We mould model aircraft, assemble them by hand and sell through hobby dealers. Dealers keep asking for a small radio-controlled flying wing, flown by live video and sold ready to fly.

1. Volume is 5,000 a year.
2. Assembled, it must be no more than 950 mm in span and 450 mm long, to travel in a car boot.
3. Flying mass with pack and video gear is to be 700 g at most. It must hold level flight from 40 to 70 km/h, also with the heaviest action camera.
4. Power is our three-cell 11.1 V, 2200 mAh pack: 105 x 34 x 24 mm, 185 g. Owners change it in the field without tools.
5. The pilot's camera is 26 mm square with a 14 mm lens. It needs a clear view ahead with no propeller in the picture.
6. An action camera, 59 x 21 mm in plan and 50 to 120 g, is optional. Without it, the aircraft must balance with no ballast.
7. It is thrown by hand and lands on short grass without wheels. It must survive a 4 g pull-out with the heaviest camera.
8. The 5.8 GHz video aerial screws onto a 1/4-36 socket. Keep it at least 450 mm from the control receiver's aerial.
9. Dealers must be able to take out the motor and speed controller with hand tools, without cutting glue.
10. Our largest press takes a moulding 450 mm square. We have no paint shop and nobody who laminates.
11. Everything except the electrics should cost us no more than 20 euros a set.

## Design

### What the flight asks of the wing

The heaviest case is 610 g of aircraft plus a 120 g camera: 730 g, or 7.2 N. At 40 km/h the dynamic pressure is 76 Pa. A wing of 0.145 m² then works at a lift coefficient of 7.2 / (76 x 0.145) = 0.65, which a tailless wing should be able to trim. The same shape at 600 mm span has 0.078 m² and would need 1.2 at that mass, which it cannot. Going out to the 950 mm limit costs foam and mass for lift that isn't needed. I settle on 820 mm span and 373 mm length.

The leading edge sweeps 32 degrees. An unswept wing of the same 195 mm mean chord would put the middle of its tip fins only about 60 mm behind the balance point. Sweep puts them about 180 mm behind it, so fixed winglets 71 mm high can hold the heading without a rudder.

### Three main foam pieces and two tubes

One 820 mm moulding doesn't fit a 450 mm press. Two halves would fit, but their joint would run through the battery bay and the motor's seat. So there is a pod, 132 mm wide between the wing roots, and two panels of about 345 x 310 mm.

The foam is expanded polypropylene (EPP) at 45 g/l, because it springs back after a knock and needs no paint. The panels are solid: cores would save only a few grams each.

A 4 g pull-out puts about 12 N on each panel, 210 mm from the centreline, which is at most 2.5 N m in the middle of the aircraft. The main spar, a 5 x 3 mm carbon tube, has a section modulus of 10.7 mm³. Alone it would see 235 MPa, well below the 800 MPa or more that pultruded carbon stands in bending. It runs 364 mm across the aircraft; a 204 mm tube ahead of it stops the panel twisting. Keys on the pod, 10 mm deep, lock into the roots. Beyond the spar, the foam and a 3 mm carbon rod carry the load.

### Propeller behind, but not too far behind

A propeller in front would stand in the picture, so it pushes. Behind the trailing edge it would sit about 48 mm further aft. With 36 g of motor and propeller that moves the balance by 36 x 48 / 610 = 2.8 mm, over a quarter of the stability margin. I cut a notch in the trailing edge instead, which clears the blade tips by about 11 mm.

The motor is a 2205 outrunner of 2300 rpm/V with a 6 x 4.5 inch propeller. At 70 km/h the 114 mm pitch needs 19.4 / 0.114 = 170 turns a second, or 10,200 rpm, against 25,500 unloaded. Its 27 A peak suits a 30 A controller and is half of what the pack can give.

A fixed blade that stopped upright would reach 50 mm below the belly ridges and break on landing. So each blade swings on a 2.5 mm steel pin in the hub. Spinning throws the blades out; when the motor is off, the controller is set to brake it and the wind lays them back. At rest the thrust line is 20.5 mm above the ground where the folded blades are widest, and their edge turns 15.7 mm from it, which leaves 20.5 - 15.7 = 4.8 mm.

A full pack gives 12.6 V, or 29,000 rpm unloaded. At that speed, 3035 rad/s, a 1.9 g blade with its middle 36 mm out pulls with 0.0019 x 0.036 x 3035² = 630 N. On the 13.6 mm² of glass-filled nylon beside the pin that is 46 MPa on average, under half of its strength of about 110 MPa. The edge of the pin hole sees two to three times as much, which would reach that strength. The air's drag on the blades keeps them well below that speed, so a spin test on a full pack must show whether the blade's ear has to be wider or thicker. The hinges add about 1.4 g; with the blades trailing, the balance moves 0.4 mm aft.

I allow 8 N of thrust. It presses the mount against a plywood firewall, which spreads it over about 650 mm² of foam: 0.012 MPa.

### Balance without ballast

The pack lies across the bay at x = 74 mm from the nose datum and the cameras sit in the nose. I estimate the balance at 132 mm and the neutral point at 142 mm, a margin of 5% of the mean chord. Both need a flight test. The panels lie mostly behind the balance point, so foam charged too heavily moves it aft. Foam density is therefore a checked value in production.

### Elevons that hinge on their own foam

Separate hinges cost parts and gluing time. A V-groove in the underside leaves a web 0.8 mm thick and 4 mm wide in the top skin. At 20 degrees it strains by 0.8 x 0.35 / (2 x 4) = 3.5%. Full servo travel would take the elevon to about 40 degrees and the web to about 7%, and on the ground the elevon's outer end would touch at about 22 degrees, so the radio's throws are set to 20 degrees.

If the full dynamic pressure at 70 km/h, 231 Pa, stood on the 280 x 32 mm elevon, the moment would be 231 x 0.28 x 0.032² / 2 = 0.033 N m. A 9 g servo gives 0.05 N m continuously. At 20 degrees down, its worst end, the linkage turns that into 0.056 N m. The rest is there to bend the web, whose stiffness must be measured. A 2 mm carbon rod stiffens the elevon.

### A drive that comes out in one piece

The motor bolts to an L-shaped mount of 2 mm aluminium. The speed controller is taped to the mount's foot, in a belly trough with 5 mm of air above it. Three M2.5 screws into brass inserts hold the unit. A die-cast mount would need a tool; this one is cut and bent from sheet.

### Radios, leads and aerials

The video transmitter sits in a compartment under the left wing and the receiver under the right, which puts their aerials about 540 mm apart. Each compartment frame has an arm that can carry the aerial socket. Leads run from the bay through 7 mm channels in the underside, closed with cloth tape. The stabiliser board mixes pitch and roll for the two servos. A small filter board cleans the supply to the camera and transmitter.

The hand-held radio isn't in the model yet. A shoulder switch on it, in reach of the hand that holds it, is to be set as a motor lock. While the lock is on, the throttle stays at zero whatever the stick does.

### What 5,000 sets allow

That volume pays for foam moulds and for small injection moulds in ABS and nylon. Bays open upward and grooves open downward, so the pod's mould needs a slide only for the camera window and the lead hole behind it. The long spar bores and the propeller's pin holes are drilled in jigs. Horns, pushrods, clamps and compartment covers are the same on both sides. Carbon, servos, motor, radios, magnets, pins and screws are bought.

### Building it and opening it again

Magnets, spars, backing plate and firewall go into the pod first. The drive is wired on the bench and screwed on. Each panel gets its rods, frame, horn and winglet, then slides onto the spars, and foam strips close the slots. Servos, linkages, radios and leads follow; propeller and lids come last.

In the field the hatch lifts off its magnets by a nail slot and a strap holds the pack. The battery plug is mated last, with the hatch still open and the motor lock on.

### Check against the brief

- **Volume:** not shown. The processes suit it, but 5,000 a year is about 20 sets a working day, and press cycles and assembly hours must be worked out for that.
- **Size:** met, 820 x 373 mm of the 950 x 450 allowed.
- **Mass:** met, 610 g against 700 g.
- **40 to 70 km/h:** to be tested; the lift coefficient at the slow end is 0.65.
- **Pack:** met; the well is 114 x 42 mm with 27 mm of height for a pack of 105 x 34 x 24 mm, and no tool is needed.
- **Pilot's view:** met for the propeller, which is behind the camera. The lens sits up to 5 mm inside its 15 mm window, so the edges of the picture are to be tested.
- **Action camera:** it fits, with the nose cover and nose block left off, but 120 g at x = 27 moves the balance to (610 x 132 + 120 x 27) / 730 = 115 mm. The aircraft is then nose-heavy, with a margin of 27 mm or 14%, and needs more up elevon. How much it takes at 40 km/h must be worked out against the 20 degrees of throw before release. To be tested.
- **Balance without ballast:** to be tested; the estimate puts it 10 mm ahead of the neutral point.
- **Launch and landing:** to be tested. Folded blades stay about 5 mm above the ground, where fixed ones would reach 50 mm below the belly ridges. The motor must still be stopped before touchdown, or blades will break. The propeller also follows the thrower's hand, so the motor lock stays on from plugging in until the aircraft has left the hand. It goes on again before touchdown and stays on until the pack is unplugged. The short glide before the motor runs is part of the test.
- **4 g:** met at the spar, 235 MPa against 800; the foam beyond it is to be tested.
- **Aerials:** met, about 540 mm against 450, and the socket's thread is 1/4-36.
- **Service:** met for the drive, with three screws and plugs. The servos are glued in, which is a trade-off.
- **Press, paint and laminating:** met; the largest moulding is 345 x 310 mm, the foam stays bare and nothing is laminated.
- **Cost:** not costed. The foam hinge, bare foam, cut carbon, bent mount and shared small parts serve it, but the set must be priced against the 20 euros before moulds are ordered.
- **Ready to fly:** open; the radio, the pilot's screen and a charger have still to be chosen.

One more weak spot: the battery plug is the only isolator, and there is no main fuse. A fuse that blew in flight would take the servos' 5 V with it, so I leave it out, and the pack is plugged in for a flight only.

design.py (build123d, millimetres) builds the pieces and their assembly, and ends with product, the parts list, where each made piece names the folder of its shop programs. Its other words: bodies: what moves as one, the first standing still; joins: how the copies of a body hold; joints: a tree, each at 0 in the pose drawn; loops: pins that close a linkage; cables: drawn only; order: each copy with the way it comes from, and how far; show: about six seconds of the product at work; in_place: wound, tied or threaded where it sits; limbs: a latch, tab or flap that bends as part of its piece; yearly: how many are made in a year; spec: the ratings, loads, sizes and flows of such a product; drives: what moves each axis; tools: tool points with their payload; balances: it walks, flies, swims or balances. Part 1 of 3:

FILE: design.py
"""Sky Shadow: a flying wing of moulded EPP with two elevons and a pusher propeller.

Airframe sizes: x aft, y toward the right wing, z up from the chord plane.
Handed pieces are drawn for the right side and mirrored.
"""

import math
from functools import cache

from build123d import *


# Balance: with no action camera and no ballast the centre of gravity is at x = 132, 5% of the 195 mm mean chord ahead of the neutral point at 142.
# The rod clamps set the elevons 3 to 4 mm up for level flight.

STANDING, HANGING = (Align.CENTER, Align.CENTER, Align.MIN), (Align.CENTER, Align.CENTER, Align.MAX)
EPP_DENSITY = 45
FOAM_DRAFT = 2  # of bays and pockets
WINDOW_DRAFT = 3  # of those with a window in a wall, where the halves of the mould shut on each other
FOAM_PLAY = 0.2  # round lids, strips and blocks

# Wing
ROOT_Y, TIP_Y = 66, 376
ROOT_NOSE, TIP_NOSE = 16, 208  # leading edge
ROOT_TAIL, TIP_TAIL = 255, 361  # trailing edge
TAIL_T = 3
TOP_SLOPE, TOP_ROUND = 0.105, 0.66  # the section is a wedge, rounded off over this share of its chord
UNDER_SLOPE, UNDER_ROUND = 0.046, 0.36
SECTION_STEPS = (1, 0.85, 0.7, 0.55, 0.4, 0.27, 0.16, 0.08, 0.03, 0.007)
TIP_SKID_Y, TIP_SKID_W, TIP_SKID_BLEND = 366, 12, 5
TIP_SKID_ROWS = [(222, -4), (234, -8), (248, -9.5), (262, -9.5), (276, -8.5), (290, -6), (302, -3)]  # x, underside

# Winglet
FIN_Y, FIN_RISE = 388, 74  # where its chord line meets the wing's, and at what angle
FIN_T = (4.5, 3.5)  # inboard and outboard of its chord line
FIN_RAKE = 0.18  # of its trailing edge
FIN_ROWS = [(20, 232, 1), (30, 243, 0.95), (40, 254, 0.9), (50, 265, 0.85), (60, 276, 0.8), (67, 284, 0.75), (71, 290, 0.68), (73, 296, 0.55),
            (74, 303, 0.35)]  # up the fin, nose, share of FIN_T

# Pod
POD_L = 207
POD_ROWS = [(0, 0, 0), (1, 6.5, -4.5), (4, 14, -9), (10, 21.5, -12.5), (20, 27.5, -15), (35, 31.5, -16), (55, 33, -16.5), (80, 31.5, -16),
            (110, 27.5, -14.5), (145, 21, -11.5), (180, 12.5, -7), (212, 4, -3)]  # x, top, belly on the centreline
POD_STEP = 6  # between the rows below, from the centreline out
POD_BLEND = [(3, 1, 1), (3, 1, 1), (3, 1, 1), (3, 1, 1), (3, 0.99, 1), (3, 0.98, 1), (3, 0.95, 0.99), (3.5, 0.9, 0.92), (5, 0.81, 0.74),
             (7.5, 0.65, 0.5), (11.5, 0.38, 0.25), (16, 0.07, 0.05), (20, 0, 0), (23.5, 0, 0)]  # nose, and how much the top and the belly stand out from the wing
KEY_Y, KEY_X = 76, (77, 87, 153, 163)  # half the width over the root keys, and their corners
NOTCH_MOUTH, NOTCH_Y, NOTCH_R = 111, 76, 20  # propeller notch: half widths at its mouth and base
NOTCH_BEVEL = [(-13, 8), (-1.5, 0), (2.5, 0), (13, 11)]  # z, and how far its edge is bevelled back there
SKID_Y, SKID_W, SKID_Z, SKID_BLEND = 39, 14, -6, 8
SKID_ROWS = [(9, -9.5), (22, -17), (40, -21), (65, -22), (90, -21), (110, -17.5), (127, -11.5)]  # x, underside
MOTOR_Z = 4
FIREWALL_X, FIREWALL_W = 205, 48  # the flat at the tail
HUMP_X, HUMP_R, HUMP_BLEND = (140, 209), (14.5, 17), 8  # the motor's fairing, a cone
KEEL_X, KEEL_W, KEEL_Z, KEEL_FLARE = 118, 33, -14, 4
RIDE, SIT = 24.15, 1.75  # at rest on the ridges and the mount's rear screws: the datum's height, and the nose-up angle

# Nose: lens notch, camera bays and their cover
LENS_NOTCH_X, LENS_NOTCH_W = 14, 27
COVER_X, COVER_Y, COVER_JOG, COVER_Z = 46, (43, 47), (19, 25), 16  # rear edge; half widths ahead of and behind the jog; seat
CHIN_X, CHIN_Z = 17, 4  # the cover comes down over the right of the nose
ACTION_BAY = (CHIN_X, 37.6, -14.3, 44.3, -9)  # x0, x1, y0, y1, floor: 0.4 under a camera body of 59 x 21, which the foam grips
CAMERA_AT, CAMERA_W, CAMERA_L, CAMERA_BAY_X = (24, -32, 6), 26, 13, 44  # middle of the case's front; its sizes and the rear of its bay
LENS_D, LENS_L, WINDOW_W = 14, 16, 15
CAMERA_LEAD_Y, CAMERA_LEAD_Z, CAMERA_LEAD_HOLE, LEAD_GROOVE_Z = -34, 8.5, 6, -10.6  # the lead goes on under the battery
LEAD_GROOVE_X = (55.2, 116)
NAIL_SLOT, COVER_SLOT_Y = (2.5, 18), 21
NAIL_HOOK, HATCH_LIP_Z, COVER_LIP_Z = 4, 17.5, 29  # a nail hooks under the lip of each slot

# Main bay and hatch
HATCH_X, HATCH_W, HATCH_R, HATCH_Z = (52, 146), 116, 4, 9
BAY_X, BAY_W, BAY_Z = (90, 135), 96, -7
WELL_X, WELL_W, WELL_Z = (56.8, 99), 114.4, -9  # for packs to 108 long and 27 thick, with their leads at the left end
HATCH_HOLLOWS = [(55.7, 99.5, HATCH_W + 8, 18.5), (58, 127, 76, 21), (90, 119, 95, 18)]  # x0, x1, width, roof
MAGNET_D, MAGNET_H = 6, 3
HATCH_MAGNETS = [(112, side * 53, HATCH_Z) for side in (1, -1)]
COVER_MAGNETS = [(10.5, 28, CHIN_Z), (COVER_X - FOAM_PLAY - MAGNET_D / 2, -12, COVER_Z)]  # front right and rear left
STRAP_W, STRAP_T, STRAP_SLOT, STRAP_SLOT_X = 20, 1.2, (4, 21), (57.7, 91.7)
VENT_AT, VENT_PITCH, VENT_ROLL, VENT_T = (83, 27, 31), 6, -2, 1.2
VENT_OUTLINE = [(-16, -7), (-14, -9), (-4, -9.5), (14, -1), (16, 1), (8, 8.5), (-14, 8), (-16, 6)]
LOUVRES = [(-11, -0.5, 10.5), (-5, -0.5, 10.5), (1, 1, 8.5), (7, 2, 5)]  # x and y of each mouth, and its width
LOUVRE_L, LOUVRE_H, LOUVRE_WALL, LOUVRE_SLIT = 4.4, 2.2, 1.1, 1.2

# Carbon
SPAR_D, SPAR_BORE, CARBON_PLAY = 5, 3, 0.1  # the bore
FRONT_SPAR, MAIN_SPAR = (51, 1, 204), (141, 3, 364)  # x, z, length
SPAR_SLOT_W = 12
STIFFENER_D, STIFFENER_ENDS = 3, ((70, 69), (222, 358))
ELEVON_ROD_D, ELEVON_ROD_V, ELEVON_ROD_U = 2, 10, (-62, 205)

# Elevon and linkage, in the hinge's frame: v aft, u outboard along the hinge from the horn
ELEVON_C, ELEVON_GAP, HORN_Y = 34, 2, 171
WEB_T, WEB_W, GROOVE_ANGLE = 0.8, 4, 12  # the foam web that is the hinge, strained 3.5% at 20 degrees, and the half angle of its groove
HINGE_SWEEP = math.degrees(math.atan2(TIP_TAIL - ROOT_TAIL, TIP_Y - ROOT_Y))
HINGE_Z = TAIL_T / 2 + TOP_SLOPE * ELEVON_C - WEB_T / 2
HORN_V, HORN_BASE, HORN_Z, HORN_T = 15, (12, 9, 1.5), 2.6, 2
HORN_EYE, HORN_EYE_R = (6.5, 19), 3.2  # v, z
TONGUE_V, TONGUE_L, TONGUE_T = 15, 5, 3.8
PLATE_SIZE, PLATE_Z = (12, 8, 1.2), -1.9
HORN_DRAFT, HORN_RIB_T, HORN_RIB_ANGLE, GLUE_GAP = 1, 1.6, 76, 0.3
CLAMP_D, CLAMP_L, JOURNAL_D, JOURNAL_L, PIVOT_PLAY = 5, 8, 3, HORN_T + 0.3, 0.2
STUD_M, STUD_L, STUD_RELIEF, WASHER = 2, 5, (1.5, 0.9), (2.2, 5, 1)  # two full threads stand out of a lock nut up to 2.8 high
SET_SCREW_M, SET_SCREW_L, CLAMP_DRILL_D, CLAMP_DRILL_L, CLAMP_TAP_L = 3, 4, 2.5, 5.8, 5
ROD_D, ROD_HOLE, ROD_U, ROD_BEND_R, ROD_CROSS, ROD_HOOK, ROD_SPARE = 1.2, 1.4, -4.2, 1.5, 2.4, 3, 10
SERVO_V, SERVO_Z, SERVO_PLAY = -87, 7, 0.15
SERVO_L, SERVO_W, SERVO_UP, SERVO_DOWN, SERVO_AXIS = 22.8, 12.2, 6.8, 15.9, 6.1  # 9 g micro servo, from the underside of its ears
EARS_L, EAR_T, EAR_PITCH, EAR_HOLE = 32.3, 2.5, 27.8, 2
COLLAR_D, COLLAR_H, GEAR_COVER_D, GEAR_COVER_X = 11.6, 4, 5.6, -6.6
SPLINE_D, SPLINE_H, SPLINE_TEETH = 4.8, 3, 21
ARM_FACE, ARM_T, ARM_HOLES, ARM_WELL = 15, 1.5, (6, 8.5, 11), (25, 9)
SERVO_NOOK, SERVO_LEAD_Z = (5, 10), -11  # where the servo's lead goes down, with its plug on
SERVO_U = ROD_U - ROD_BEND_R - ROD_CROSS / 2 + ARM_T / 2 - ARM_FACE
ROD_L = math.hypot(HORN_EYE[0] - SERVO_V, HORN_EYE[1] - SERVO_Z - ARM_HOLES[-1])
ROD_RISE = math.degrees(math.asin((HORN_EYE[1] - SERVO_Z - ARM_HOLES[-1]) / ROD_L))
SERVO_THROW, ELEVON_THROW = (-28, 24), (-20, 20)  # as set in the radio; positive: arm aft, elevon down

# Wing compartments, aerials and wire channels
LOCKER_AT, LOCKER_SWEEP, LOCKER_Z, LOCKER_ROOF = (191, 232), 30, -6, 6
LID_SIZE, LID_R, LID_SCREWS = (36, 42, 1.2), 2.5, (31, 37)
LID_SLOT, LID_SLOT_PITCH = (26, 2), 26
LID_WINDOW = [(9, -14.5), (9, 14.5), (6, 14.5), (6, 10), (3, 6), (3, -6), (6, -10), (6, -14.5)]  # across, along
FRAME_T, FRAME_WINDOW, BOSS_D, BOSS_H = 1.5, (25, 31), 4.6, 5.5
SCREW_D, SCREW_PILOT, SCREW_CLEAR, SCREW_L = 2.2, 1.8, 2.5, 6.5
AERIAL_AT, AERIAL_HOLE, AERIAL_DISH = (8, 35.5), 10, (17, 2)  # across and along the compartment; the dish's width and depth
RADIO_X, VTX_SIZE, RECEIVER_SIZE = -3, (17, 27, 7), (16, 26, 6)
SMA_D, SMA_PITCH, SMA_HOLE, SMA_BODY, SMA_L, SMA_NUT = 6.35, 0.706, 6.5, (7, 7, 6), 8, (8, 1.6)  # SMA bulkhead socket, 1/4-36
BULKHEAD_W, BULKHEAD_Y, BULKHEAD_H = SMA_BODY[0] + 0.2 + 2 * FRAME_T, (22.5, 41.5), SMA_BODY[2] + FRAME_T  # the frame's arm, whose walls key the socket
SMA_TOP = LOCKER_Z + SMA_BODY[2] + SMA_L
STEM_D, SMA_PLUG, SMA_PLUG_Z, CLOVER_Z, CLOVER_R, CLOVER_TOP, CLOVER_WIRE = 4.5, (8, 6.2), 3.5, 49, 13, (8, 13), 0.8
SLEEVE_AT, SLEEVE_SWEEP, SLEEVE_D, SLEEVE_L, WHIP_L = (189, 309), 38, 4, 30, 14
SLEEVE_BED = 0.6  # how far the aerial is pressed into the foam
WIRE_HOLE, CHANNEL_W, CHANNEL_X, CHANNEL_Z = (129.5, 46), 7, 169, -1
CHANNEL = [WIRE_HOLE, (CHANNEL_X - 5, WIRE_HOLE[1]), (CHANNEL_X, WIRE_HOLE[1] + 5), (CHANNEL_X, ROOT_Y), (201.5, 205), (200, 228)]  # under the tape
SERVO_GROOVE_W, SERVO_GROOVE_END = 4.5, (190, 154)
TAPE_W, TAPE_T, POD_TAPE_X, WING_TAPE_Y = 18, 0.3, 117, 203
TENON_AT, TENON_SIZE, TENON_L = (265, 2), (70, 6), 5  # locates the winglet

# Motor, mount and propeller
TROUGH_X, TROUGH_W, TROUGH_Z = (124, 185), 24.6, -1  # the speed controller's room on the mount, with an air way over it
PASSAGE_W, LEAD_NOTCH_W, LEAD_NOTCH_Z = 22, 7, -5  # from the bay into the trough, and from there to the motor
FIREWALL_T, FIREWALL_R, FIREWALL_FLAT, HEAD_ROOM = 2, 16.5, -12, 6.4
MOUNT_T, MOUNT_BEND_R, MOUNT_X, MOUNT_W, MOUNT_FACE_R = 2, 2, 124, 25, 15.5
BACKING_T, BACKING_H, BACKING_NOSE, BACKING_NECK = 1.5, 5, 133.5, (192, 10.8)  # lines the trough; x and width of its neck
BACKING_X, BACKING_W = (TROUGH_X[0] - BACKING_T, FIREWALL_X - 1), TROUGH_W + 2 * BACKING_T
MOUNT_SCREWS = [(129, 0), (197, -9), (197, 9)]
MOUNT_M, MOUNT_CLEAR, MOUNT_SCREW_L, INSERT_D, INSERT_L = 2.5, 3, 6, 3.5, 4  # into brass inserts in the backing plate
MOUNT_GILLS, MOUNT_GILL_X, MOUNT_GILL = 4, 183, (10, 2, 4.4)  # length, width, pitch
MOUNT_WINDOW = [(156, 2), (158, 2), (163, 7), (173, 7), (173, 4.5), (167, 4.5), (165, 2)]
MOUNT_ARROW = [(137, 0), (150, -4.5), (150, 4.5)]
MOTOR_X = FIREWALL_X + FIREWALL_T + MOUNT_T
MOTOR_PITCH, MOTOR_M, MOTOR_CLEAR, MOTOR_OPENING, MOTOR_SCREW_L = (16, 19), 3, 3.4, 7, 5  # the 16 x 19 cross of 22 mm motors
MOTOR_D, MOTOR_H, MOTOR_BASE_D, MOTOR_BASE_T, SEAT_D, PROP_STUD = 27.9, 17.2, 25.6, 3, 11, (5, 13)
STATOR_D, STATOR_H, STATOR_Z, STATOR_TEETH, POLES = 22, 5, 6.3, 12, 14
MOTOR_SHAFT_D, BEARING_D, BEARING_W, BEARING_Z, TUBE_D = 3, 8, 4, (1.5, 9.5), 9.6
BELL_WALL, AIR_GAP, POLE_H, COIL_H = 1, 0.25, 7, 9
HUB_W, HUB_H, HUB_BORE, PROP_PITCH, PROP_TILT = 10, 6.5, 5.1, 114, 5  # 6 x 4.5 inch
BLADE_PIN_D, BLADE_PIN_R, BLADE_EAR = 2.5, 9.5, (3, 4)  # the pins and their distance from the axis; radius and thickness of the ears that turn on them
BLADE_ROWS = [(13, 11, 2.8), (22, 15.5, 2.2), (31, 17.5, 1.9), (40, 17.5, 1.7), (49, 16.5, 1.5), (58, 14.5, 1.3), (67, 11.5, 1.1), (73, 8, 1), (76, 4, 0.9)]  # radius, chord, thickness
BLADE_EDGE, BLADE_STEEPEST = 0.6, 35

# Electrics in the bay
BATTERY_AT, BATTERY_SIZE = (74, 4.5), (34, 105, 24)  # 3 cells, 2200 mAh, at the front of its well
XT60_AT, XT60_SIZE, XT60_PITCH, XT60_PIN = (105, -22), (8, 16, 15.5), 7.2, (3.5, 7)
SLACK_X, SLACK_Z = 10.5, (16.5, 9.5)  # the leads of both halves double back this far from the pair, at these heights
BALANCE_AT, BALANCE_SIZE, XH_PITCH = (72, -52.6), (12.3, 5.7, 7.5), 2.5  # JST XH, 4 poles
ESC_X, ESC_SIZE = 157.5, (45, 24, 8)
BULLET_X, BULLET_D, BULLET_L, BULLET_PITCH = 183, 3.4, 16, 3.5  # 2 mm pairs in their sleeves
GYRO_AT, GYRO_BOARD, BOARD_T, BOARD_R = (116, 23), (25, 35), 1.6, 1.5
GYRO_SCREWS = [(-9, 14), (9, -3)]
TRAY_WALL, TRAY_GAP, TRAY_H, TRAY_BOSS_H = 1.2, 0.3, 6.3, 5.1
HEADER_Y, HEADER_STEP, HEADER_H, PIN_PITCH, PLUG_L = -12.5, 4, 2.6, 2.54, 14  # four servo-style headers, all with signal, 5 V and ground
PH_PITCH, PH_SIZE, PH_NOSE = 2, (4.5, 7.8, 6.85), (2.9, 6.3, 5)  # JST PH, 3 poles: pitch, mode and throttle have a socket that takes no servo plug
PH_OFFSET, PH_FLOOR = 0.55, 0.76  # of the pins from the socket's middle, which keys the plug, and of its floor from the board
FILTER_AT, FILTER_BOARD, FILTER_PAD = (126.5, -26.5), (16, 24), (14, 12, 2)
FILTER_LEADS, ZH_PITCH = {"battery": (-4, 8.5), "camera": (-3.7, -8), "video": (3.7, -8)}, 1.5  # JST ZH sockets
CORE_D, CORE_PITCH, POWER_D, PHASE_D, COAX_D = 1.1, 1.15, 2.5, 1.8, 1.8  # 26, 16 and 20 AWG; RG178
LOOP_Z, LANE_Z = 20, -2.8  # the flat leads' height above the plugs, and in the channels


def along(y, root, tip):
    return root + (tip - root) * (y - ROOT_Y) / (TIP_Y - ROOT_Y)


def nose_x(y):
    return along(y, ROOT_NOSE, TIP_NOSE)


def tail_x(y):
    return along(y, ROOT_TAIL, TIP_TAIL)


def surface(x, nose, tail, slope, share):
    """Height of one side of the wing section above its chord line."""
    u = min(max(x - nose, 0) / (share * (tail - nose)), 1)
    return (TAIL_T / 2 + slope * (tail - x)) * math.sqrt(u * (2 - u))


def top_z(x, y):
    return surface(x, nose_x(y), tail_x(y), TOP_SLOPE, TOP_ROUND)


def under_z(x, y):
    return -surface(x, nose_x(y), tail_x(y), UNDER_SLOPE, UNDER_ROUND)


def wing_section(y):
    """A round nose that runs into two flats."""
    nose, tail = nose_x(y), tail_x(y)
    top = [Vector(x := nose + k * TOP_ROUND * (tail - nose), y, top_z(x, y)) for k in SECTION_STEPS]
    under = [Vector(x := nose + k * UNDER_ROUND * (tail - nose), y, under_z(x, y)) for k in SECTION_STEPS]
    steps = [-math.sqrt(k * TOP_ROUND) for k in SECTION_STEPS] + [0] + [math.sqrt(k * UNDER_ROUND) for k in SECTION_STEPS[::-1]]
    ways = [Vector(-1, 0, TOP_SLOPE) * (2 * (tail - nose) * -steps[0]), Vector(1, 0, UNDER_SLOPE) * (2 * (tail - nose) * steps[-1])]
    front = Edge.make_spline([*top, Vector(nose, y, 0), *under[::-1]], ways, parameters=steps, scale=False)
    corners = [under[0], Vector(tail, y, -TAIL_T / 2), Vector(tail, y, TAIL_T / 2), top[0]]
    return Wire([front, *(Edge.make_line(a, b) for a, b in zip(corners, corners[1:]))])


def foil(top, under, steps):
    """A section through points from the nose back, with a blunt tail."""
    curve = Edge.make_spline([*top[::-1], *under[1:]], parameters=[-s for s in steps[::-1]] + steps[1:])
    return Wire([curve, Edge.make_line(under[-1], top[-1])])


def skid(rows, y, z, width):
    """A landing ridge: upright ellipses about the line y, z."""
    return Solid.make_loft([Wire.make_ellipse(z - low, width / 2, Plane((x, y, z), x_dir=(0, 0, 1), z_dir=(1, 0, 0))) for x, low in rows])


@cache
def wing_skin():
    return Solid.make_loft([wing_section(ROOT_Y), wing_section(TIP_Y)], ruled=True)


@cache
def pod_skin():
    sections = []
    for k in range(1 - len(POD_BLEND), len(POD_BLEND)):
        y, (nose, crown, belly) = k * POD_STEP, POD_BLEND[abs(k)]
        tail, end = tail_x(max(abs(y), ROOT_Y)), POD_ROWS[-1][0]
        top, under = [], []
        for at, high, low in POD_ROWS:
            x = nose + at * (end - nose) / end
            top.append(Vector(x, y, crown * high + (1 - crown) * surface(x, nose, tail, TOP_SLOPE, TOP_ROUND)))
            under.append(Vector(x, y, belly * low - (1 - belly) * surface(x, nose, tail, UNDER_SLOPE, UNDER_ROUND)))
        sections.append(foil(top, under, [math.sqrt(row[0]) for row in POD_ROWS]))
    return Solid.make_loft(sections)


@cache
def fin_skin():
    """The wing's tip section turns up, on parabolas, into a leaning plate."""
    fin = Plane((0, FIN_Y, 0), x_dir=(1, 0, 0), z_dir=(0, 0, 1)).rotated((FIN_RISE, 0, 0))
    shares = [k * k / 144 for k in range(13)]

    def plate(up, front, share):
        back = TIP_TAIL + FIN_RAKE * up
        sides = [[surface(s, 0, 1, 0, 0.12) * (1 + (2 * t / TAIL_T - 1) * min(1, 2 * (1 - s))) for s in shares] for t in FIN_T]
        return [[fin.from_local_coords((front + s * (back - front), up, way * max(t * share, min(t, TAIL_T / 2) * (s > 0.5)))) for s, t in zip(shares, side)]
                for way, side in zip((1, -1), sides)]

    def turned(start, end, f):
        corner = Vector(start.X, end.Y - (end.Z - start.Z) / math.tan(math.radians(FIN_RISE)), start.Z)
        return start * (1 - f) ** 2 + corner * (2 * f * (1 - f)) + end * f ** 2

    tip = [[Vector(x := TIP_NOSE + s * (TIP_TAIL - TIP_NOSE), TIP_Y, height(x, TIP_Y)) for s in shares] for height in (top_z, under_z)]
    foot = [[[turned(a, b, f) for a, b in zip(*ends)] for ends in zip(tip, plate(*FIN_ROWS[0]))] for f in (0, 0.25, 0.5, 0.75)]
    return Solid.make_loft([foil(top, under, [math.sqrt(s) for s in shares]) for top, under in foot + [plate(*row) for row in FIN_ROWS]])


@cache
def propeller_notch():
    """The room for the propeller; its edge is bevelled above and below."""
    flare = (NOTCH_MOUTH - NOTCH_Y) / (tail_x(NOTCH_MOUTH) - POD_L)
    sections = []
    for z, back in NOTCH_BEVEL:
        base, far = POD_L - back, TIP_TAIL
        half = [(x, NOTCH_Y + back * math.hypot(1, flare) + flare * (x - POD_L)) for x in (base, far)]
        outline = Wire.make_polygon([(x, y, z) for x, y in half] + [(x, -y, z) for x, y in half[::-1]])
        sections.append(outline.fillet_2d(NOTCH_R + back, outline.vertices().sort_by(Axis.X)[:2]))
    return Solid.make_loft(sections, ruled=True)


def tongue(x0, x1, width):
    """A strip along x whose front end is round."""
    with BuildSketch(mode=Mode.PRIVATE) as strip:
        with BuildLine():
            arc = ThreePointArc((x0 + width / 2, width / 2), (x0, 0), (x0 + width / 2, -width / 2))
            Polyline(arc @ 1, (x1, -width / 2), (x1, width / 2), arc @ 0)
        make_face()
    return strip.sketch


def root_outline(grow=0.0):
    """The pod in plan, with the keys that lock it into the wing roots."""
    half = [(-10, ROOT_Y), (KEY_X[0], ROOT_Y), (KEY_X[1], KEY_Y), (KEY_X[2], KEY_Y), (KEY_X[3], ROOT_Y), (POD_L + 10, ROOT_Y)]
    return [(x, -y - grow) for x, y in half] + [(x, y + grow) for x, y in half[::-1]]


@cache
def pod_body():
    tail_flat = Pos(FIREWALL_X, 0) * Box(100, FIREWALL_W, 100, mode=Mode.PRIVATE)
    with BuildPart() as pod:
        add(pod_skin())
        add([skid(SKID_ROWS, side * SKID_Y, SKID_Z, SKID_W) for side in (1, -1)])
        fillet(pod.edges(Select.NEW), SKID_BLEND)
        with Locations(Plane.YZ.offset(HUMP_X[0])), Locations((0, MOTOR_Z)):
            Cone(*HUMP_R, HUMP_X[1] - HUMP_X[0], rotation=(0, 0, -90), align=STANDING)
        fillet(pod.edges(Select.NEW).filter_by(lambda e: e.center().Z > MOTOR_Z).sort_by(SortBy.LENGTH)[-1], HUMP_BLEND)
        for z, flare in ((KEEL_Z, 0), (-1, KEEL_FLARE)):
            with BuildSketch(Plane.XY.offset(z)):
                add(tongue(KEEL_X - flare, POD_L, KEEL_W + 2 * flare))
        loft(ruled=True)
        with BuildSketch():
            Polygon(*root_outline(), align=None)
        extrude(amount=50, both=True, mode=Mode.INTERSECT)
        add(propeller_notch() - tail_flat, mode=Mode.SUBTRACT)
        with Locations((FIREWALL_X, 0)):
            Box(50, FIREWALL_W, 100, align=(Align.MIN, Align.CENTER, Align.CENTER), mode=Mode.SUBTRACT)
    return pod.part


@cache
def wing_body():
    with BuildPart() as wing:
        add(wing_skin())
        add(skid(TIP_SKID_ROWS, TIP_SKID_Y, 0, TIP_SKID_W))
        fillet(wing.edges(Select.NEW), TIP_SKID_BLEND)
        with BuildSketch():
            Polygon(*root_outline(), align=None)
        extrude(amount=50, both=True, mode=Mode.SUBTRACT)
        add(propeller_notch(), mode=Mode.SUBTRACT)
    return wing.part


def mirrored(place):
    """The same place on the left side."""
    at, x, z = Plane(place).origin, Plane(place).x_dir, Plane(place).z_dir
    return Location(Plane((at.X, -at.Y, at.Z), x_dir=(x.X, -x.Y, x.Z), z_dir=(z.X, -z.Y, z.Z)))


def both_sides(place):
    return [place, mirrored(place)]


def rod_plane(a, b):
    """Square to the line from a to b, with its x axis upward."""
    way = (Vector(b) - Vector(a)).normalized()
    return Plane(a, x_dir=Vector(0, 0, 1) - way * way.Z, z_dir=way)


HINGE = Pos(tail_x(HORN_Y) - ELEVON_C, HORN_Y) * Rot(0, 0, -HINGE_SWEEP)
SERVO = HINGE * Location(Plane((SERVO_V, SERVO_U, SERVO_Z), x_dir=(-1, 0, 0), z_dir=(0, 1, 0)))
LOCKER = Pos(*LOCKER_AT) * Rot(0, 0, -LOCKER_SWEEP)
VENT = Pos(*VENT_AT) * Rot(VENT_ROLL, VENT_PITCH, 0)
STIFFENER = [Vector(x, y, under_z(x, y) + STIFFENER_D / 2) for x, y in STIFFENER_ENDS]
ELEVON_ROD = [(HINGE * Pos(ELEVON_ROD_V, u, PLATE_Z + ELEVON_ROD_D / 2)).position for u in ELEVON_ROD_U]
NOOK = (SERVO * Pos(SERVO_AXIS + SERVO_NOOK[0] / 2, 0, SERVO_LEAD_Z)).position
MOTOR_HOLES = [(Rot(0, 0, 45 + 90 * k) * Pos(MOTOR_PITCH[k % 2] / 2, 0)).position for k in range(4)]


def patch(x0, x1, y0, y1, radius=3):
    with BuildSketch(mode=Mode.PRIVATE) as area:
        with Locations(((x0 + x1) / 2, (y0 + y1) / 2)):
            RectangleRounded(x1 - x0, y1 - y0, radius)
    return area.sketch


def band(points, width):
    """A strip with round ends along straight runs."""
    with BuildSketch(mode=Mode.PRIVATE) as area:
        for a, b in zip(points, points[1:]):
            with Locations(((a[0] + b[0]) / 2, (a[1] + b[1]) / 2)):
                SlotCenterToCenter(math.dist(a, b), width, rotation=math.degrees(math.atan2(b[1] - a[1], b[0] - a[0])))
    return area.sketch


def pocket(area, floor, depth, draft=FOAM_DRAFT):
    """A room that widens from its floor: upward, or downward if depth is negative."""
    face = Pos(0, 0, floor) * area.face()
    if not draft:
        return Solid.extrude(face, (0, 0, depth))
    mouth = face.outer_wire().offset_2d(abs(depth) * math.tan(math.radians(draft)), Kind.INTERSECTION)
    return Solid.make_loft([face.outer_wire(), Pos(0, 0, depth) * mouth], ruled=True)


def rod_groove(a, b, d):
    """A round-bottomed groove in the underside."""
    with BuildPart(mode=Mode.PRIVATE) as groove:
        with BuildSketch(rod_plane(a, b).offset(-FOAM_PLAY)):
            with Locations((-5, 0)):
                SlotCenterToCenter(10, d + CARBON_PLAY)
        extrude(amount=(b - a).length + 2 * FOAM_PLAY)
    return groove.part


def cover_plan(grow):
    half = [(COVER_JOG[0], COVER_Y[0] + grow), (COVER_JOG[1], COVER_Y[1] + grow), (COVER_X + grow, COVER_Y[1] + grow)]
    front, notch = LENS_NOTCH_X - grow, LENS_NOTCH_W / 2 - grow
    with BuildSketch(mode=Mode.PRIVATE) as area:
        Polygon((front, -half[0][1]), *[(x, -y) for x, y in half], *half[::-1], (-5, half[0][1]), (-5, notch), (front, notch), align=None)
    return area.sketch


def hinge_groove():
    """The V-groove under the elevon's hinge, in the hinge's frame."""
    depth = 12
    roof, mouth = HINGE_Z - WEB_T / 2, WEB_W / 2 + depth * math.tan(math.radians(GROOVE_ANGLE))
    with BuildPart(mode=Mode.PRIVATE) as groove:
        with BuildSketch(Plane.XZ):
            Polygon((-mouth, roof - depth), (mouth, roof - depth), (WEB_W / 2, roof), (-WEB_W / 2, roof), align=None)
        extrude(amount=TIP_Y, both=True)
    return groove.part


def spar_slot(spar):
    """The slot in a wing's underside, with the spar's seat in its roof."""
    x, z, length = spar
    with BuildPart(mode=Mode.PRIVATE) as slot:
        with BuildSketch(Plane.XZ):
            with Locations((x, z - SPAR_D / 2)):
                Rectangle(SPAR_SLOT_W, 15, align=(Align.CENTER, Align.MAX))
            with Locations((x, z - SPAR_D)):
                SlotCenterToCenter(2 * SPAR_D, SPAR_D + CARBON_PLAY, rotation=90)
        extrude(amount=-length / 2 - 1)
    return slot.part


def camera_window():
    """The lens window, and behind it the hole for the camera's lead."""
    with BuildPart(mode=Mode.PRIVATE) as window:
        with BuildSketch(Plane.YZ.offset(CAMERA_AT[0] + 1)):
            with Locations(CAMERA_AT[1:]):
                RectangleRounded(WINDOW_W, WINDOW_W, 1.5)
        extrude(amount=-80)
        with BuildSketch(Plane.YZ.offset(CAMERA_AT[0])):
            with Locations((CAMERA_LEAD_Y, CAMERA_LEAD_Z)):
                Circle(CAMERA_LEAD_HOLE / 2)
        extrude(amount=WELL_X[0] + 1 - CAMERA_AT[0])
    return window.part


def main_bay():
    """The room under the hatch: the battery's well, the bay behind it, the passage aft and the groove for the camera's lead."""
    lead_y = (CAMERA_LEAD_Y - CAMERA_LEAD_HOLE / 2, CAMERA_LEAD_Y + CAMERA_LEAD_HOLE / 2)
    with BuildSketch(mode=Mode.PRIVATE) as floor:
        add(patch(*BAY_X, -BAY_W / 2, BAY_W / 2))
        add(patch(WELL_X[1], HATCH_X[1] - 1, -PASSAGE_W / 2, PASSAGE_W / 2))
    with BuildPart(mode=Mode.PRIVATE) as room:
        add(pocket(floor.sketch, BAY_Z, HATCH_Z + 1 - BAY_Z, WINDOW_DRAFT))
        add(pocket(patch(*WELL_X, -WELL_W / 2, WELL_W / 2, 2), WELL_Z, HATCH_Z + 1 - WELL_Z, 1))
        add(pocket(patch(*LEAD_GROOVE_X, *lead_y, 0.5), LEAD_GROOVE_Z, HATCH_Z + 1 - LEAD_GROOVE_Z, 1))
    return room.part


def under_lip(x, y, lip_z):
    """The room for a fingernail, ahead of a lid's rear edge at x."""
    return pocket(patch(x - NAIL_SLOT[0] - NAIL_HOOK, x + 2, y + 1 - NAIL_SLOT[1] / 2, y - 1 + NAIL_SLOT[1] / 2, 1), lip_z, -20, WINDOW_DRAFT)


def hatch_hollows():
    return [pocket(patch(x0, x1, -width / 2, width / 2), roof, -15, WINDOW_DRAFT) for x0, x1, width, roof in HATCH_HOLLOWS]


def bulkhead_plan(start, grow=0.0):
    """The arm of a compartment's frame from start outward, and its web to the boss beside it."""
    x, boss = AERIAL_AT[0], Vector(LID_SCREWS) / 2
    with BuildSketch(mode=Mode.PRIVATE) as plan:
        add(Pos(x, 0) * Rot(0, 0, -90) * tongue(-BULKHEAD_Y[1] - grow, -start, BULKHEAD_W + 2 * grow))
        with Locations(boss):
            Rectangle(boss.X - x, BOSS_D - 0.6 + 2 * grow, align=(Align.MAX, Align.CENTER))
    return plan.sketch


def mortise():
    with BuildPart(mode=Mode.PRIVATE) as room:
        with BuildSketch(Plane.XZ.offset(TENON_L + FOAM_PLAY - TIP_Y)):
            with Locations(TENON_AT):
                SlotOverall(*(size + FOAM_PLAY for size in TENON_SIZE))
        extrude(amount=-60)
    return room.part


# Foam mouldings
def pod_moulding():
    (cam_x, cam_y, cam_z), cam = CAMERA_AT, CAMERA_W / 2 + FOAM_PLAY
    with BuildPart() as pod:
        add(pod_body())
        # nose
        add(pocket(patch(-10, LENS_NOTCH_X, -LENS_NOTCH_W / 2, LENS_NOTCH_W / 2), -30, 70, 0), mode=Mode.SUBTRACT)
        add(pocket(cover_plan(0), COVER_Z, 25, 0), mode=Mode.SUBTRACT)
        with BuildSketch(Plane.XY.offset(CHIN_Z)):
            Polygon((-5, 0), (CHIN_X + 5, 0), (CHIN_X + 5, COVER_Y[0]), (-5, COVER_Y[0]), align=None)
        extrude(amount=40, mode=Mode.SUBTRACT)
        with BuildSketch(Plane.XY.offset(ACTION_BAY[4])):
            add(patch(*ACTION_BAY[:4]))
            with Locations((LENS_NOTCH_X, 0)):
                Rectangle(20, LENS_NOTCH_W)
        extrude(amount=50, mode=Mode.SUBTRACT)
        add(pocket(patch(cam_x, CAMERA_BAY_X, cam_y - cam, cam_y + cam, 1), cam_z - CAMERA_W / 2, 30, 0), mode=Mode.SUBTRACT)
        with Locations((LENS_NOTCH_X, cam_y, cam_z)):
            Box(15, WINDOW_W, 15, align=(Align.MIN, Align.CENTER, Align.MIN), mode=Mode.SUBTRACT)  # the lens goes down here
        add(camera_window(), mode=Mode.SUBTRACT)
        # main bay
        add(pocket(patch(*HATCH_X, -HATCH_W / 2, HATCH_W / 2, HATCH_R), HATCH_Z, 30, 0.5), mode=Mode.SUBTRACT)
        add(main_bay(), mode=Mode.SUBTRACT)
        with BuildSketch(Plane.XY.offset(HATCH_Z)):
            with Locations(*[(x, 0) for x in STRAP_SLOT_X]):
                RectangleRounded(*STRAP_SLOT, 0.5)
        extrude(amount=-40, mode=Mode.SUBTRACT)
        with Locations(*HATCH_MAGNETS, *COVER_MAGNETS):
            Cylinder(MAGNET_D / 2 + 0.05, MAGNET_H, align=HANGING, mode=Mode.SUBTRACT)
        # belly
        with BuildSketch(Plane.XY.offset(CHANNEL_Z)):
            for side in (1, -1):
                add(band([(x, side * y) for x, y in CHANNEL[:5]], CHANNEL_W))
        extrude(amount=-20, mode=Mode.SUBTRACT)
        add(pocket(tongue(*TROUGH_X, TROUGH_W), TROUGH_Z, -20, 1), mode=Mode.SUBTRACT)
        add(pocket(patch(TROUGH_X[1] - 5, POD_L + 5, -LEAD_NOTCH_W / 2, LEAD_NOTCH_W / 2), LEAD_NOTCH_Z, -15), mode=Mode.SUBTRACT)
        add(pocket(tongue(BACKING_X[0] - FOAM_PLAY, POD_L, BACKING_W + 2 * FOAM_PLAY), KEEL_Z + BACKING_H, -10, 0), mode=Mode.SUBTRACT)
    return pod.part


def make_pod():
    with BuildPart() as pod:
        add(pod_moulding())
        with BuildSketch(Plane.XZ):
            with Locations(FRONT_SPAR[:2], MAIN_SPAR[:2]):
                Circle((SPAR_D + CARBON_PLAY) / 2)
        extrude(amount=KEY_Y + 1, both=True, mode=Mode.SUBTRACT)
    return pod.part


def make_hatch():
    with BuildPart() as hatch:
        add(pod_skin())
        with BuildSketch(Plane.XY.offset(HATCH_Z)):
            add(patch(HATCH_X[0] + FOAM_PLAY, HATCH_X[1] - FOAM_PLAY, FOAM_PLAY - HATCH_W / 2, HATCH_W / 2 - FOAM_PLAY, HATCH_R))
        extrude(amount=30, taper=0.5, mode=Mode.INTERSECT)
        for hollow in hatch_hollows():
            add(hollow, mode=Mode.SUBTRACT)
        with BuildSketch():
            with Locations((HATCH_X[1], 0)):
                RectangleRounded(2 * NAIL_SLOT[0], NAIL_SLOT[1], 1)
        extrude(amount=40, mode=Mode.SUBTRACT)
        add(under_lip(HATCH_X[1], 0, HATCH_LIP_Z), mode=Mode.SUBTRACT)
        with BuildPart(mode=Mode.PRIVATE) as vent_seat:
            with BuildSketch(VENT * Pos(0, 0, -VENT_T / 2)):
                Polygon(*VENT_OUTLINE, align=None)
                offset(amount=FOAM_PLAY, kind=Kind.INTERSECTION)
            extrude(amount=5)
            with BuildSketch(Pos(*VENT_AT)):
                Polygon(*VENT_OUTLINE, align=None)
                offset(amount=-2.5, kind=Kind.INTERSECTION)
            extrude(amount=20, both=True)
        add([vent_seat.part, vent_seat.part.mirror(Plane.XZ)], mode=Mode.SUBTRACT)
        with Locations(*HATCH_MAGNETS):
            Cylinder(MAGNET_D / 2 + 0.05, MAGNET_H, align=STANDING, mode=Mode.SUBTRACT)
    return hatch.part


def make_nose_cover():
    with BuildPart() as cover:
        add(pod_skin())
        add(pocket(cover_plan(-FOAM_PLAY), CHIN_Z, 35, 0), mode=Mode.INTERSECT)
        with BuildSketch():
            Rectangle(200, 200)
            Polygon((-10, LENS_NOTCH_W / 2), (CHIN_X - FOAM_PLAY, LENS_NOTCH_W / 2 + FOAM_PLAY), (CHIN_X - FOAM_PLAY, 60), (-10, 60), align=None, mode=Mode.SUBTRACT)
        extrude(amount=COVER_Z, mode=Mode.SUBTRACT)
        add(pocket(patch(CAMERA_AT[0] - 1, CAMERA_AT[0] + CAMERA_L + 2, -60, CAMERA_AT[1] + CAMERA_W / 2 + 1, 1), CAMERA_AT[2] + CAMERA_W / 2 + FOAM_PLAY, -5), mode=Mode.SUBTRACT)
        with BuildSketch():
            with Locations((COVER_X, COVER_SLOT_Y)):
                RectangleRounded(2 * NAIL_SLOT[0], NAIL_SLOT[1], 1)
        extrude(amount=40, mode=Mode.SUBTRACT)
        add(under_lip(COVER_X, COVER_SLOT_Y, COVER_LIP_Z), mode=Mode.SUBTRACT)
        with Locations(*COVER_MAGNETS):
            Cylinder(MAGNET_D / 2 + 0.05, MAGNET_H, align=STANDING, mode=Mode.SUBTRACT)
        with Locations(COVER_MAGNETS[1]):  # this seat is open to the rear, where a wall would be too thin to fill
            Box(MAGNET_D, MAGNET_D + 0.1, MAGNET_H, align=(Align.MIN, Align.CENTER, Align.MIN), mode=Mode.SUBTRACT)
    return cover.part


def make_nose_block():
    """Fills the action camera's bay and lens opening when none is carried."""
    x0, x1, y0, y1, floor = ACTION_BAY
    with BuildPart() as block:
        with BuildSketch(Plane.XY.offset(floor)):
            add(patch(x0 + FOAM_PLAY, x1 - FOAM_PLAY, y0 + FOAM_PLAY, y1 - FOAM_PLAY))
            add(patch(LENS_NOTCH_X, x0 + 10, FOAM_PLAY - LENS_NOTCH_W / 2, LENS_NOTCH_W / 2 - FOAM_PLAY, 1))
        extrude(amount=COVER_Z - floor, taper=0.5)
    return block.part


@cache
def wing_panel():
    """The right panel with its elevon."""
    case_x, play, top = SERVO_AXIS - SERVO_L / 2, 2 * SERVO_PLAY, SERVO_UP + COLLAR_H
    with BuildPart() as wing:
        add(wing_body())
        add([spar_slot(FRONT_SPAR), spar_slot(MAIN_SPAR), rod_groove(*STIFFENER, STIFFENER_D), mortise()], mode=Mode.SUBTRACT)
        # elevon
        add([HINGE * hinge_groove(), rod_groove(*ELEVON_ROD, ELEVON_ROD_D)], mode=Mode.SUBTRACT)
        with BuildSketch(), Locations((tail_x(TIP_Y) - ELEVON_C - WEB_W - 1, TIP_Y)):
            RectangleRounded(2 * ELEVON_C, 2 * ELEVON_GAP, ELEVON_GAP - 0.5, align=(Align.MIN, Align.CENTER))  # ends round and ahead of the web, against tearing
        extrude(amount=10, both=True, mode=Mode.SUBTRACT)
        with Locations(HINGE * Pos(HORN_V, 0, HORN_Z)):
            Box(HORN_BASE[0] + FOAM_PLAY, HORN_BASE[1] + FOAM_PLAY, 5, align=STANDING, mode=Mode.SUBTRACT)
            Box(TONGUE_L + FOAM_PLAY, TONGUE_T + FOAM_PLAY, 20, mode=Mode.SUBTRACT)
        with Locations(HINGE * Pos(TONGUE_V - 1, 0, PLATE_Z)):
            Box(PLATE_SIZE[0] + FOAM_PLAY, PLATE_SIZE[1] + FOAM_PLAY, 5, align=HANGING, mode=Mode.SUBTRACT)
        # servo pocket
        with BuildSketch(SERVO * Location(Plane.XZ.offset(SERVO_W / 2))):
            with Locations((case_x, (SERVO_UP - SERVO_DOWN) / 2)):
                Rectangle(SERVO_L + play, SERVO_UP + SERVO_DOWN + play)
            with Locations((case_x, EAR_T / 2)):
                Rectangle(EARS_L + play, EAR_T + play)
            with Locations((SERVO_AXIS + SERVO_PLAY, top)):
                Rectangle(SERVO_AXIS - GEAR_COVER_X + GEAR_COVER_D / 2 + play, 2 * COLLAR_H, align=(Align.MAX, Align.CENTER))
            with Locations((0, top + ARM_WELL[1] / 2)):
                RectangleRounded(*ARM_WELL, 1)
            with Locations((SERVO_AXIS, -SERVO_DOWN - SERVO_PLAY)):
                Rectangle(*SERVO_NOOK, align=(Align.MIN, Align.MIN))
        extrude(amount=-20, mode=Mode.SUBTRACT)
        with Locations(Pos(NOOK.X, NOOK.Y) * Rot(0, 0, -HINGE_SWEEP)):
            Box(SERVO_NOOK[0] - 1, SERVO_NOOK[1] - 1, 30, mode=Mode.SUBTRACT)
        # wire channels
        add(pocket(band(CHANNEL[2:], CHANNEL_W), CHANNEL_Z, -12, 0), mode=Mode.SUBTRACT)
        add(pocket(band([(NOOK.X + 0.5, NOOK.Y - 0.2), SERVO_GROOVE_END], SERVO_GROOVE_W), CHANNEL_Z, -12, 0), mode=Mode.SUBTRACT)
        # compartment
        add(LOCKER * pocket(patch(-FRAME_WINDOW[0] / 2, FRAME_WINDOW[0] / 2, -FRAME_WINDOW[1] / 2, FRAME_WINDOW[1] / 2), LOCKER_ROOF, -15), mode=Mode.SUBTRACT)
        add(LOCKER * pocket(bulkhead_plan(FRAME_WINDOW[1] / 4, FOAM_PLAY), LOCKER_Z + BULKHEAD_H, -15, 0), mode=Mode.SUBTRACT)
        with BuildSketch(LOCKER * Pos(0, 0, LOCKER_Z + FRAME_T)):
            RectangleRounded(LID_SIZE[0] + 2 * FOAM_PLAY, LID_SIZE[1] + 2 * FOAM_PLAY, LID_R + FOAM_PLAY)
        extrude(amount=-10, mode=Mode.SUBTRACT)
        with Locations(LOCKER * Pos(0, 0, LOCKER_Z)), GridLocations(*LID_SCREWS, 2, 2):
            Cylinder(BOSS_D / 2 + FOAM_PLAY, BULKHEAD_H, align=STANDING, mode=Mode.SUBTRACT)
        hole = (LOCKER * Pos(*AERIAL_AT)).position
        with Locations((hole.X, hole.Y, top_z(hole.X, hole.Y) - AERIAL_DISH[1])):
            Cylinder(AERIAL_HOLE / 2, 20, mode=Mode.SUBTRACT)
            Cone(AERIAL_DISH[0] / 2 - 1, AERIAL_DISH[0] / 2 + 1, 2 * AERIAL_DISH[1], align=STANDING, mode=Mode.SUBTRACT)
    return wing.part


def left_hand(right):
    with BuildPart() as left:
        add(right)
        mirror(about=Plane.XZ, mode=Mode.REPLACE)
    return left.part


def make_right_wing():
    """Built about its hinge line."""
    with BuildPart() as wing:
        with Locations(HINGE.inverse()):
            add(wing_panel())
    return wing.part


def make_left_wing():
    return left_hand(make_right_wing())


def make_right_winglet():
    with BuildPart() as winglet:
        add(fin_skin())
        with BuildSketch(Plane.XZ.offset(-TIP_Y)):
            with Locations(TENON_AT):
                SlotOverall(*TENON_SIZE)
        extrude(amount=TENON_L, taper=1)
    return winglet.part


def make_left_winglet():
    return left_hand(make_right_winglet())


def spar_strip(spar, start):
    x, z, length = spar
    with BuildPart() as strip:
        add(wing_skin())
        with Locations((x, start + FOAM_PLAY, z - SPAR_D / 2)):
            Box(SPAR_SLOT_W - FOAM_PLAY, length / 2 + 1 - start - 2 * FOAM_PLAY, 15, align=(Align.CENTER, Align.MIN, Align.MAX), mode=Mode.INTERSECT)
    return strip.part


def make_right_front_strip():
    return spar_strip(FRONT_SPAR, ROOT_Y)


def make_left_front_strip():
    return left_hand(make_right_front_strip())


def make_right_main_strip():
    return spar_strip(MAIN_SPAR, KEY_Y)


def make_left_main_strip():
    return left_hand(make_right_main_strip())


# Plastic mouldings
def hood(x, y, width, inset=0.0):
    """The outside of a louvre that opens forward, or with inset its inside."""
    with BuildPart(mode=Mode.PRIVATE) as scoop:
        for back, share, height in ((0, 1, LOUVRE_H), (LOUVRE_L - 1.2 * inset, 0.85, 0)):
            with BuildSketch(Plane.YZ.offset(x + back)), Locations((y, VENT_T / 2 + height - inset)):
                RectangleRounded(share * width + 2 * (LOUVRE_WALL - inset), 3 * LOUVRE_H, 1.8 - inset, align=(Align.CENTER, Align.MAX))
        loft()
    return scoop.part


def make_right_vent():
    with BuildPart() as vent:
        with BuildSketch():
            Polygon(*VENT_OUTLINE, align=None)
            fillet(vertices(), 1)
            for x, y, width in LOUVRES:
                with Locations((x, y)):
                    Rectangle(LOUVRE_SLIT, width, align=(Align.MAX, Align.CENTER), mode=Mode.SUBTRACT)
        extrude(amount=VENT_T / 2, both=True)
        add([hood(*louvre) for louvre in LOUVRES])
        split(bisect_by=Plane.XY.offset(-VENT_T / 2))
        add([hood(*louvre, LOUVRE_WALL) for louvre in LOUVRES], mode=Mode.SUBTRACT)
    return vent.part


def make_left_vent():
    return left_hand(make_right_vent())


def make_compartment_cover():
    with BuildPart() as lid:
        with BuildSketch():
            RectangleRounded(*LID_SIZE[:2], LID_R)
            with GridLocations(*LID_SCREWS, 2, 2):
                Circle(SCREW_CLEAR / 2, mode=Mode.SUBTRACT)
            with GridLocations(LID_SLOT_PITCH, 0, 2, 1):
                SlotOverall(*LID_SLOT, rotation=90, mode=Mode.SUBTRACT)
            with BuildSketch(mode=Mode.SUBTRACT):
                with PolarLocations(0, 2):
                    Polygon(*LID_WINDOW, align=None)
                fillet(vertices(), 1)
        extrude(amount=-LID_SIZE[2])
    return lid.part


def make_right_frame():
    """Takes the cover's screws. Its arm is the bulkhead for an SMA socket, so that the transmitter can go in either wing."""
    x, half = AERIAL_AT[0], BULKHEAD_W / 2 - FRAME_T
    with BuildPart() as frame:
        add(pocket(bulkhead_plan(FRAME_WINDOW[1] / 2 + 0.2), BULKHEAD_H, -BULKHEAD_H, 0.5))
        add(pocket(patch(x - half, x + half, 0, 2 * BULKHEAD_Y[1]), SMA_BODY[2], -BULKHEAD_H, 0.5), mode=Mode.SUBTRACT)
        with Locations((x, BULKHEAD_Y[0], SMA_BODY[2])):
            Box(2 * half, LID_SIZE[1], FRAME_T, align=(Align.CENTER, Align.MAX, Align.MIN), mode=Mode.SUBTRACT)  # the lead comes in over the frame
        with Locations((*AERIAL_AT, BULKHEAD_H)):
            Hole(SMA_HOLE / 2, FRAME_T)
        with Locations(Vector(*LID_SCREWS, 2 * BOSS_H) / 2):
            Box(BOSS_D, BOSS_D, BULKHEAD_H, align=STANDING, mode=Mode.SUBTRACT)
        with BuildSketch():
            RectangleRounded(*LID_SIZE[:2], LID_R)
            RectangleRounded(*FRAME_WINDOW, 3, mode=Mode.SUBTRACT)
        extrude(amount=FRAME_T)
        with GridLocations(*LID_SCREWS, 2, 2):
            Cone(BOSS_D / 2, BOSS_D / 2 - 0.1, BOSS_H, align=STANDING)
            Cone(SCREW_PILOT / 2 - 0.04, SCREW_PILOT / 2 + 0.04, BOSS_H, align=STANDING, mode=Mode.SUBTRACT)
            Cone(SCREW_D / 2 + 0.1, SCREW_PILOT / 2 - 0.1, 0.45, align=STANDING, mode=Mode.SUBTRACT)
    return frame.part


def make_left_frame():
    return left_hand(make_right_frame())


def insert_holes():
    return [Pos(at) * Cone(INSERT_D / 2, INSERT_D / 2 - 0.05, BACKING_H, align=STANDING, mode=Mode.PRIVATE) for at in MOUNT_SCREWS]

def make_backing_plate():
    """A rim round the trough, glued into the keel, with three bosses for the mount's inserts. Its neck is open for the motor's plugs."""
    (neck_x, neck_w), far = BACKING_NECK, POD_L + 5
    side = TROUGH_W / 2 - 0.1
    half = [(BACKING_NOSE, side - 1.7), (BACKING_NOSE + 2.5, side), (TROUGH_X[1], side), (neck_x, neck_w / 2), (far, neck_w / 2)]
    with BuildPart() as plate:
        with BuildSketch():
            add(tongue(*BACKING_X, BACKING_W))
        extrude(amount=BACKING_H, taper=1)
        add(pocket(tongue(TROUGH_X[0], far, TROUGH_W), BACKING_T, BACKING_H, 1), mode=Mode.SUBTRACT)
        with BuildSketch():
            with Locations(*MOUNT_SCREWS):
                Circle(INSERT_D)
            with Locations(*[(x, y + math.copysign(2, y)) for x, y in MOUNT_SCREWS[1:]]):
                Rectangle(2 * INSERT_D, 4)  # ties to the rim
        extrude(amount=BACKING_H, taper=1)
        with BuildSketch():
            Polygon(*[(x, -y) for x, y in half], *half[::-1], align=None)
        extrude(amount=BACKING_H, mode=Mode.SUBTRACT)
        add(insert_holes(), mode=Mode.SUBTRACT)
    return plate.part


def make_horn():
    """In the hinge's frame; the tongue goes through the elevon into the horn plate."""
    (eye_v, eye_z), (length, width, height) = HORN_EYE, HORN_BASE
    with BuildPart() as horn:
        with BuildSketch(Plane.XZ):
            with Locations((HORN_V, HORN_Z)):
                Rectangle(length, height, align=(Align.CENTER, Align.MIN))
        extrude(amount=width / 2, both=True, taper=HORN_DRAFT)
        with BuildSketch(Plane.XZ):
            Polygon((HORN_V - length / 2 + 0.5, HORN_Z + 1), (HORN_V + length / 2 - 0.5, HORN_Z + 1), (eye_v + HORN_EYE_R - 0.6, eye_z + 1.5), (eye_v - HORN_EYE_R + 0.3, eye_z - 1), align=None)
            with Locations(HORN_EYE):
                Circle(HORN_EYE_R)
                Circle((JOURNAL_D + PIVOT_PLAY) / 2, mode=Mode.SUBTRACT)
        extrude(amount=HORN_T / 2, both=True)
        with BuildSketch(Plane.XZ):
            with Locations((TONGUE_V, HORN_Z + 1)):
                Rectangle(TONGUE_L, HORN_Z + 1 - PLATE_Z + PLATE_SIZE[2] + 0.5, align=(Align.CENTER, Align.MAX))
            chamfer(vertices().sort_by(Axis.Y)[:2], 0.5)
        extrude(amount=TONGUE_T / 2, both=True)
        foot = Vector(HORN_V, 0, HORN_Z + height / 2)
        lean = Vector(eye_v, 0, eye_z) - foot
        with BuildSketch(Plane(foot, x_dir=(0, 1, 0), z_dir=Vector(0, 1, 0).cross(lean))):
            Trapezoid(width - 0.4, lean.length - HORN_EYE_R, HORN_RIB_ANGLE, align=(Align.CENTER, Align.MIN))  # a rib on each side
        extrude(amount=HORN_RIB_T / 2, both=True)
    return horn.part


def make_horn_plate():
    with BuildPart() as plate:
        with BuildSketch():
            with Locations((-1, 0)):
                RectangleRounded(*PLATE_SIZE[:2], 1)
            Rectangle(TONGUE_L + GLUE_GAP, TONGUE_T + GLUE_GAP, mode=Mode.SUBTRACT)
        extrude(amount=-PLATE_SIZE[2])
    return plate.part


def blade_line(radius, chord):
    """The middles of the leading and the trailing edge at that radius."""
    angle = min(math.atan(PROP_PITCH / (2 * math.pi * radius)), math.radians(BLADE_STEEPEST))
    middle, half = Vector(radius, 0, HUB_H / 2 + 0.5), Vector(0, math.cos(angle), -math.sin(angle)) * chord / 2
    return middle + half, middle - half


def make_propeller_blade():
    """In the hub's frame, open; it turns right-handed about z, drives the air toward +z and folds that way."""
    sections = []
    for radius, chord, thickness in BLADE_ROWS:
        lead, trail = blade_line(radius, chord)
        edge, crest = Vector(0, 0, BLADE_EDGE / 2), lead + (trail - lead) * 0.4
        back = Edge.make_spline([lead - edge, crest + edge - Vector(0, 0, thickness * chord / (lead.Y - trail.Y)), trail - edge], parameters=[0, 0.4, 1])
        corners = [trail - edge, trail + edge, lead + edge, lead - edge]
        sections.append(Wire([back, *(Edge.make_line(a, b) for a, b in zip(corners, corners[1:]))]))
    ear, middle = BLADE_EAR[0], HUB_H / 2
    with BuildPart() as blade:
        add(Solid.make_loft(sections))
        with BuildSketch(Plane.XZ):
            Polygon((BLADE_PIN_R, middle - ear), (20, middle - 0.5), (20, middle + 0.5), (BLADE_PIN_R, middle + ear), align=None)
            with Locations((BLADE_PIN_R, middle)):
                Circle(ear)
                Circle(BLADE_PIN_D / 2 + 0.05, mode=Mode.SUBTRACT)
        extrude(amount=BLADE_EAR[1] / 2, both=True)
    return blade.part


def make_propeller_hub():
    """Seat at z = 0. Each end is a fork for a blade: round above, where the blade folds, and square below, which stops it from swinging forward."""
    with BuildPart() as hub:
        with BuildSketch(Plane.XZ):
            with Locations((0, HUB_H / 2)):
                SlotCenterToCenter(2 * BLADE_PIN_R, HUB_H)
                Rectangle(2 * BLADE_PIN_R + HUB_H, HUB_H / 2, align=(Align.CENTER, Align.MAX))
            with Locations((-BLADE_PIN_R, HUB_H / 2), (BLADE_PIN_R, HUB_H / 2)):
                Circle(BLADE_PIN_D / 2, mode=Mode.SUBTRACT)
        extrude(amount=HUB_W / 2, both=True)
        with GridLocations(2 * BLADE_PIN_R, 0, 2, 1):
            Box(HUB_H + 0.1, BLADE_EAR[1] + 0.2, 3 * HUB_H, mode=Mode.SUBTRACT)
        Cylinder(HUB_BORE / 2, HUB_H, align=STANDING, mode=Mode.SUBTRACT)
    return hub.part


def make_stabiliser_base():
    room = [size + 2 * TRAY_GAP for size in GYRO_BOARD]
    with BuildPart() as tray:
        with BuildSketch():
            RectangleRounded(*(size + 2 * TRAY_WALL for size in room), BOARD_R + TRAY_GAP + TRAY_WALL)
        extrude(amount=TRAY_H, taper=1)
        with BuildSketch(Plane.XY.offset(TRAY_H)):
            RectangleRounded(*room, BOARD_R + TRAY_GAP)
        extrude(amount=TRAY_WALL - TRAY_H, dir=(0, 0, 1), taper=1, mode=Mode.SUBTRACT)
        with BuildSketch():
            with Locations(*[(side * room[0] / 2, y) for side, y in ((-1, -HEADER_STEP), (1, GYRO_SCREWS[0][1]))], (0, -room[1] / 2)):
                Circle(TRAY_WALL - 0.1)  # ledges under the board's edges
            with Locations(*GYRO_SCREWS):
                Circle(BOSS_D / 2 + 0.1)
        extrude(amount=TRAY_BOSS_H, taper=1)
        fillet(tray.faces().filter_by(Plane.XY).sort_by(Axis.Z)[1].edges(), TRAY_WALL / 3)
        with Locations(*GYRO_SCREWS):
            Cylinder(SCREW_PILOT / 2, TRAY_BOSS_H, align=STANDING, mode=Mode.SUBTRACT)
    return tray.part


# Sheet, wire and turned pieces
def mount_face():
    """The upright of the mount, about the motor's axis, down to the start of its bend."""
    low = KEEL_Z + MOUNT_BEND_R - MOTOR_Z
    with BuildSketch(mode=Mode.PRIVATE) as face:
        Circle(MOUNT_FACE_R)
        with Locations((0, low)):
            Rectangle(MOUNT_W, -low, align=(Align.CENTER, Align.MIN))
        Circle(MOTOR_OPENING / 2, mode=Mode.SUBTRACT)
        with Locations(*MOTOR_HOLES):
            Circle(MOTOR_CLEAR / 2, mode=Mode.SUBTRACT)
        with Locations((0, low - 1)):
            SlotOverall(2 * (LEAD_NOTCH_Z - MOTOR_Z - low + 1), LEAD_NOTCH_W, rotation=90, mode=Mode.SUBTRACT)
    return face.sketch


def mount_foot():
    """The foot of the mount, as far as the start of its bend."""
    end = MOTOR_X - MOUNT_T - MOUNT_BEND_R
    with BuildSketch(mode=Mode.PRIVATE) as foot:
        add(tongue(MOUNT_X, end, MOUNT_W))
        with Locations(*MOUNT_SCREWS):
            Circle(MOUNT_CLEAR / 2, mode=Mode.SUBTRACT)
        with Locations((MOUNT_GILL_X, 0)), GridLocations(0, MOUNT_GILL[2], 1, MOUNT_GILLS):
            SlotOverall(*MOUNT_GILL[:2], mode=Mode.SUBTRACT)
        with BuildSketch(mode=Mode.SUBTRACT):
            Polygon(*MOUNT_WINDOW[::-1], align=None)
            mirror(about=Plane.XZ)
            Polygon(*MOUNT_ARROW, align=None)
            fillet(vertices(), 0.8)
        with Locations((end + 1, 0)):
            SlotOverall(2 * (end + 1 - MOUNT_SCREWS[1][0]), LEAD_NOTCH_W, mode=Mode.SUBTRACT)
    return foot.sketch
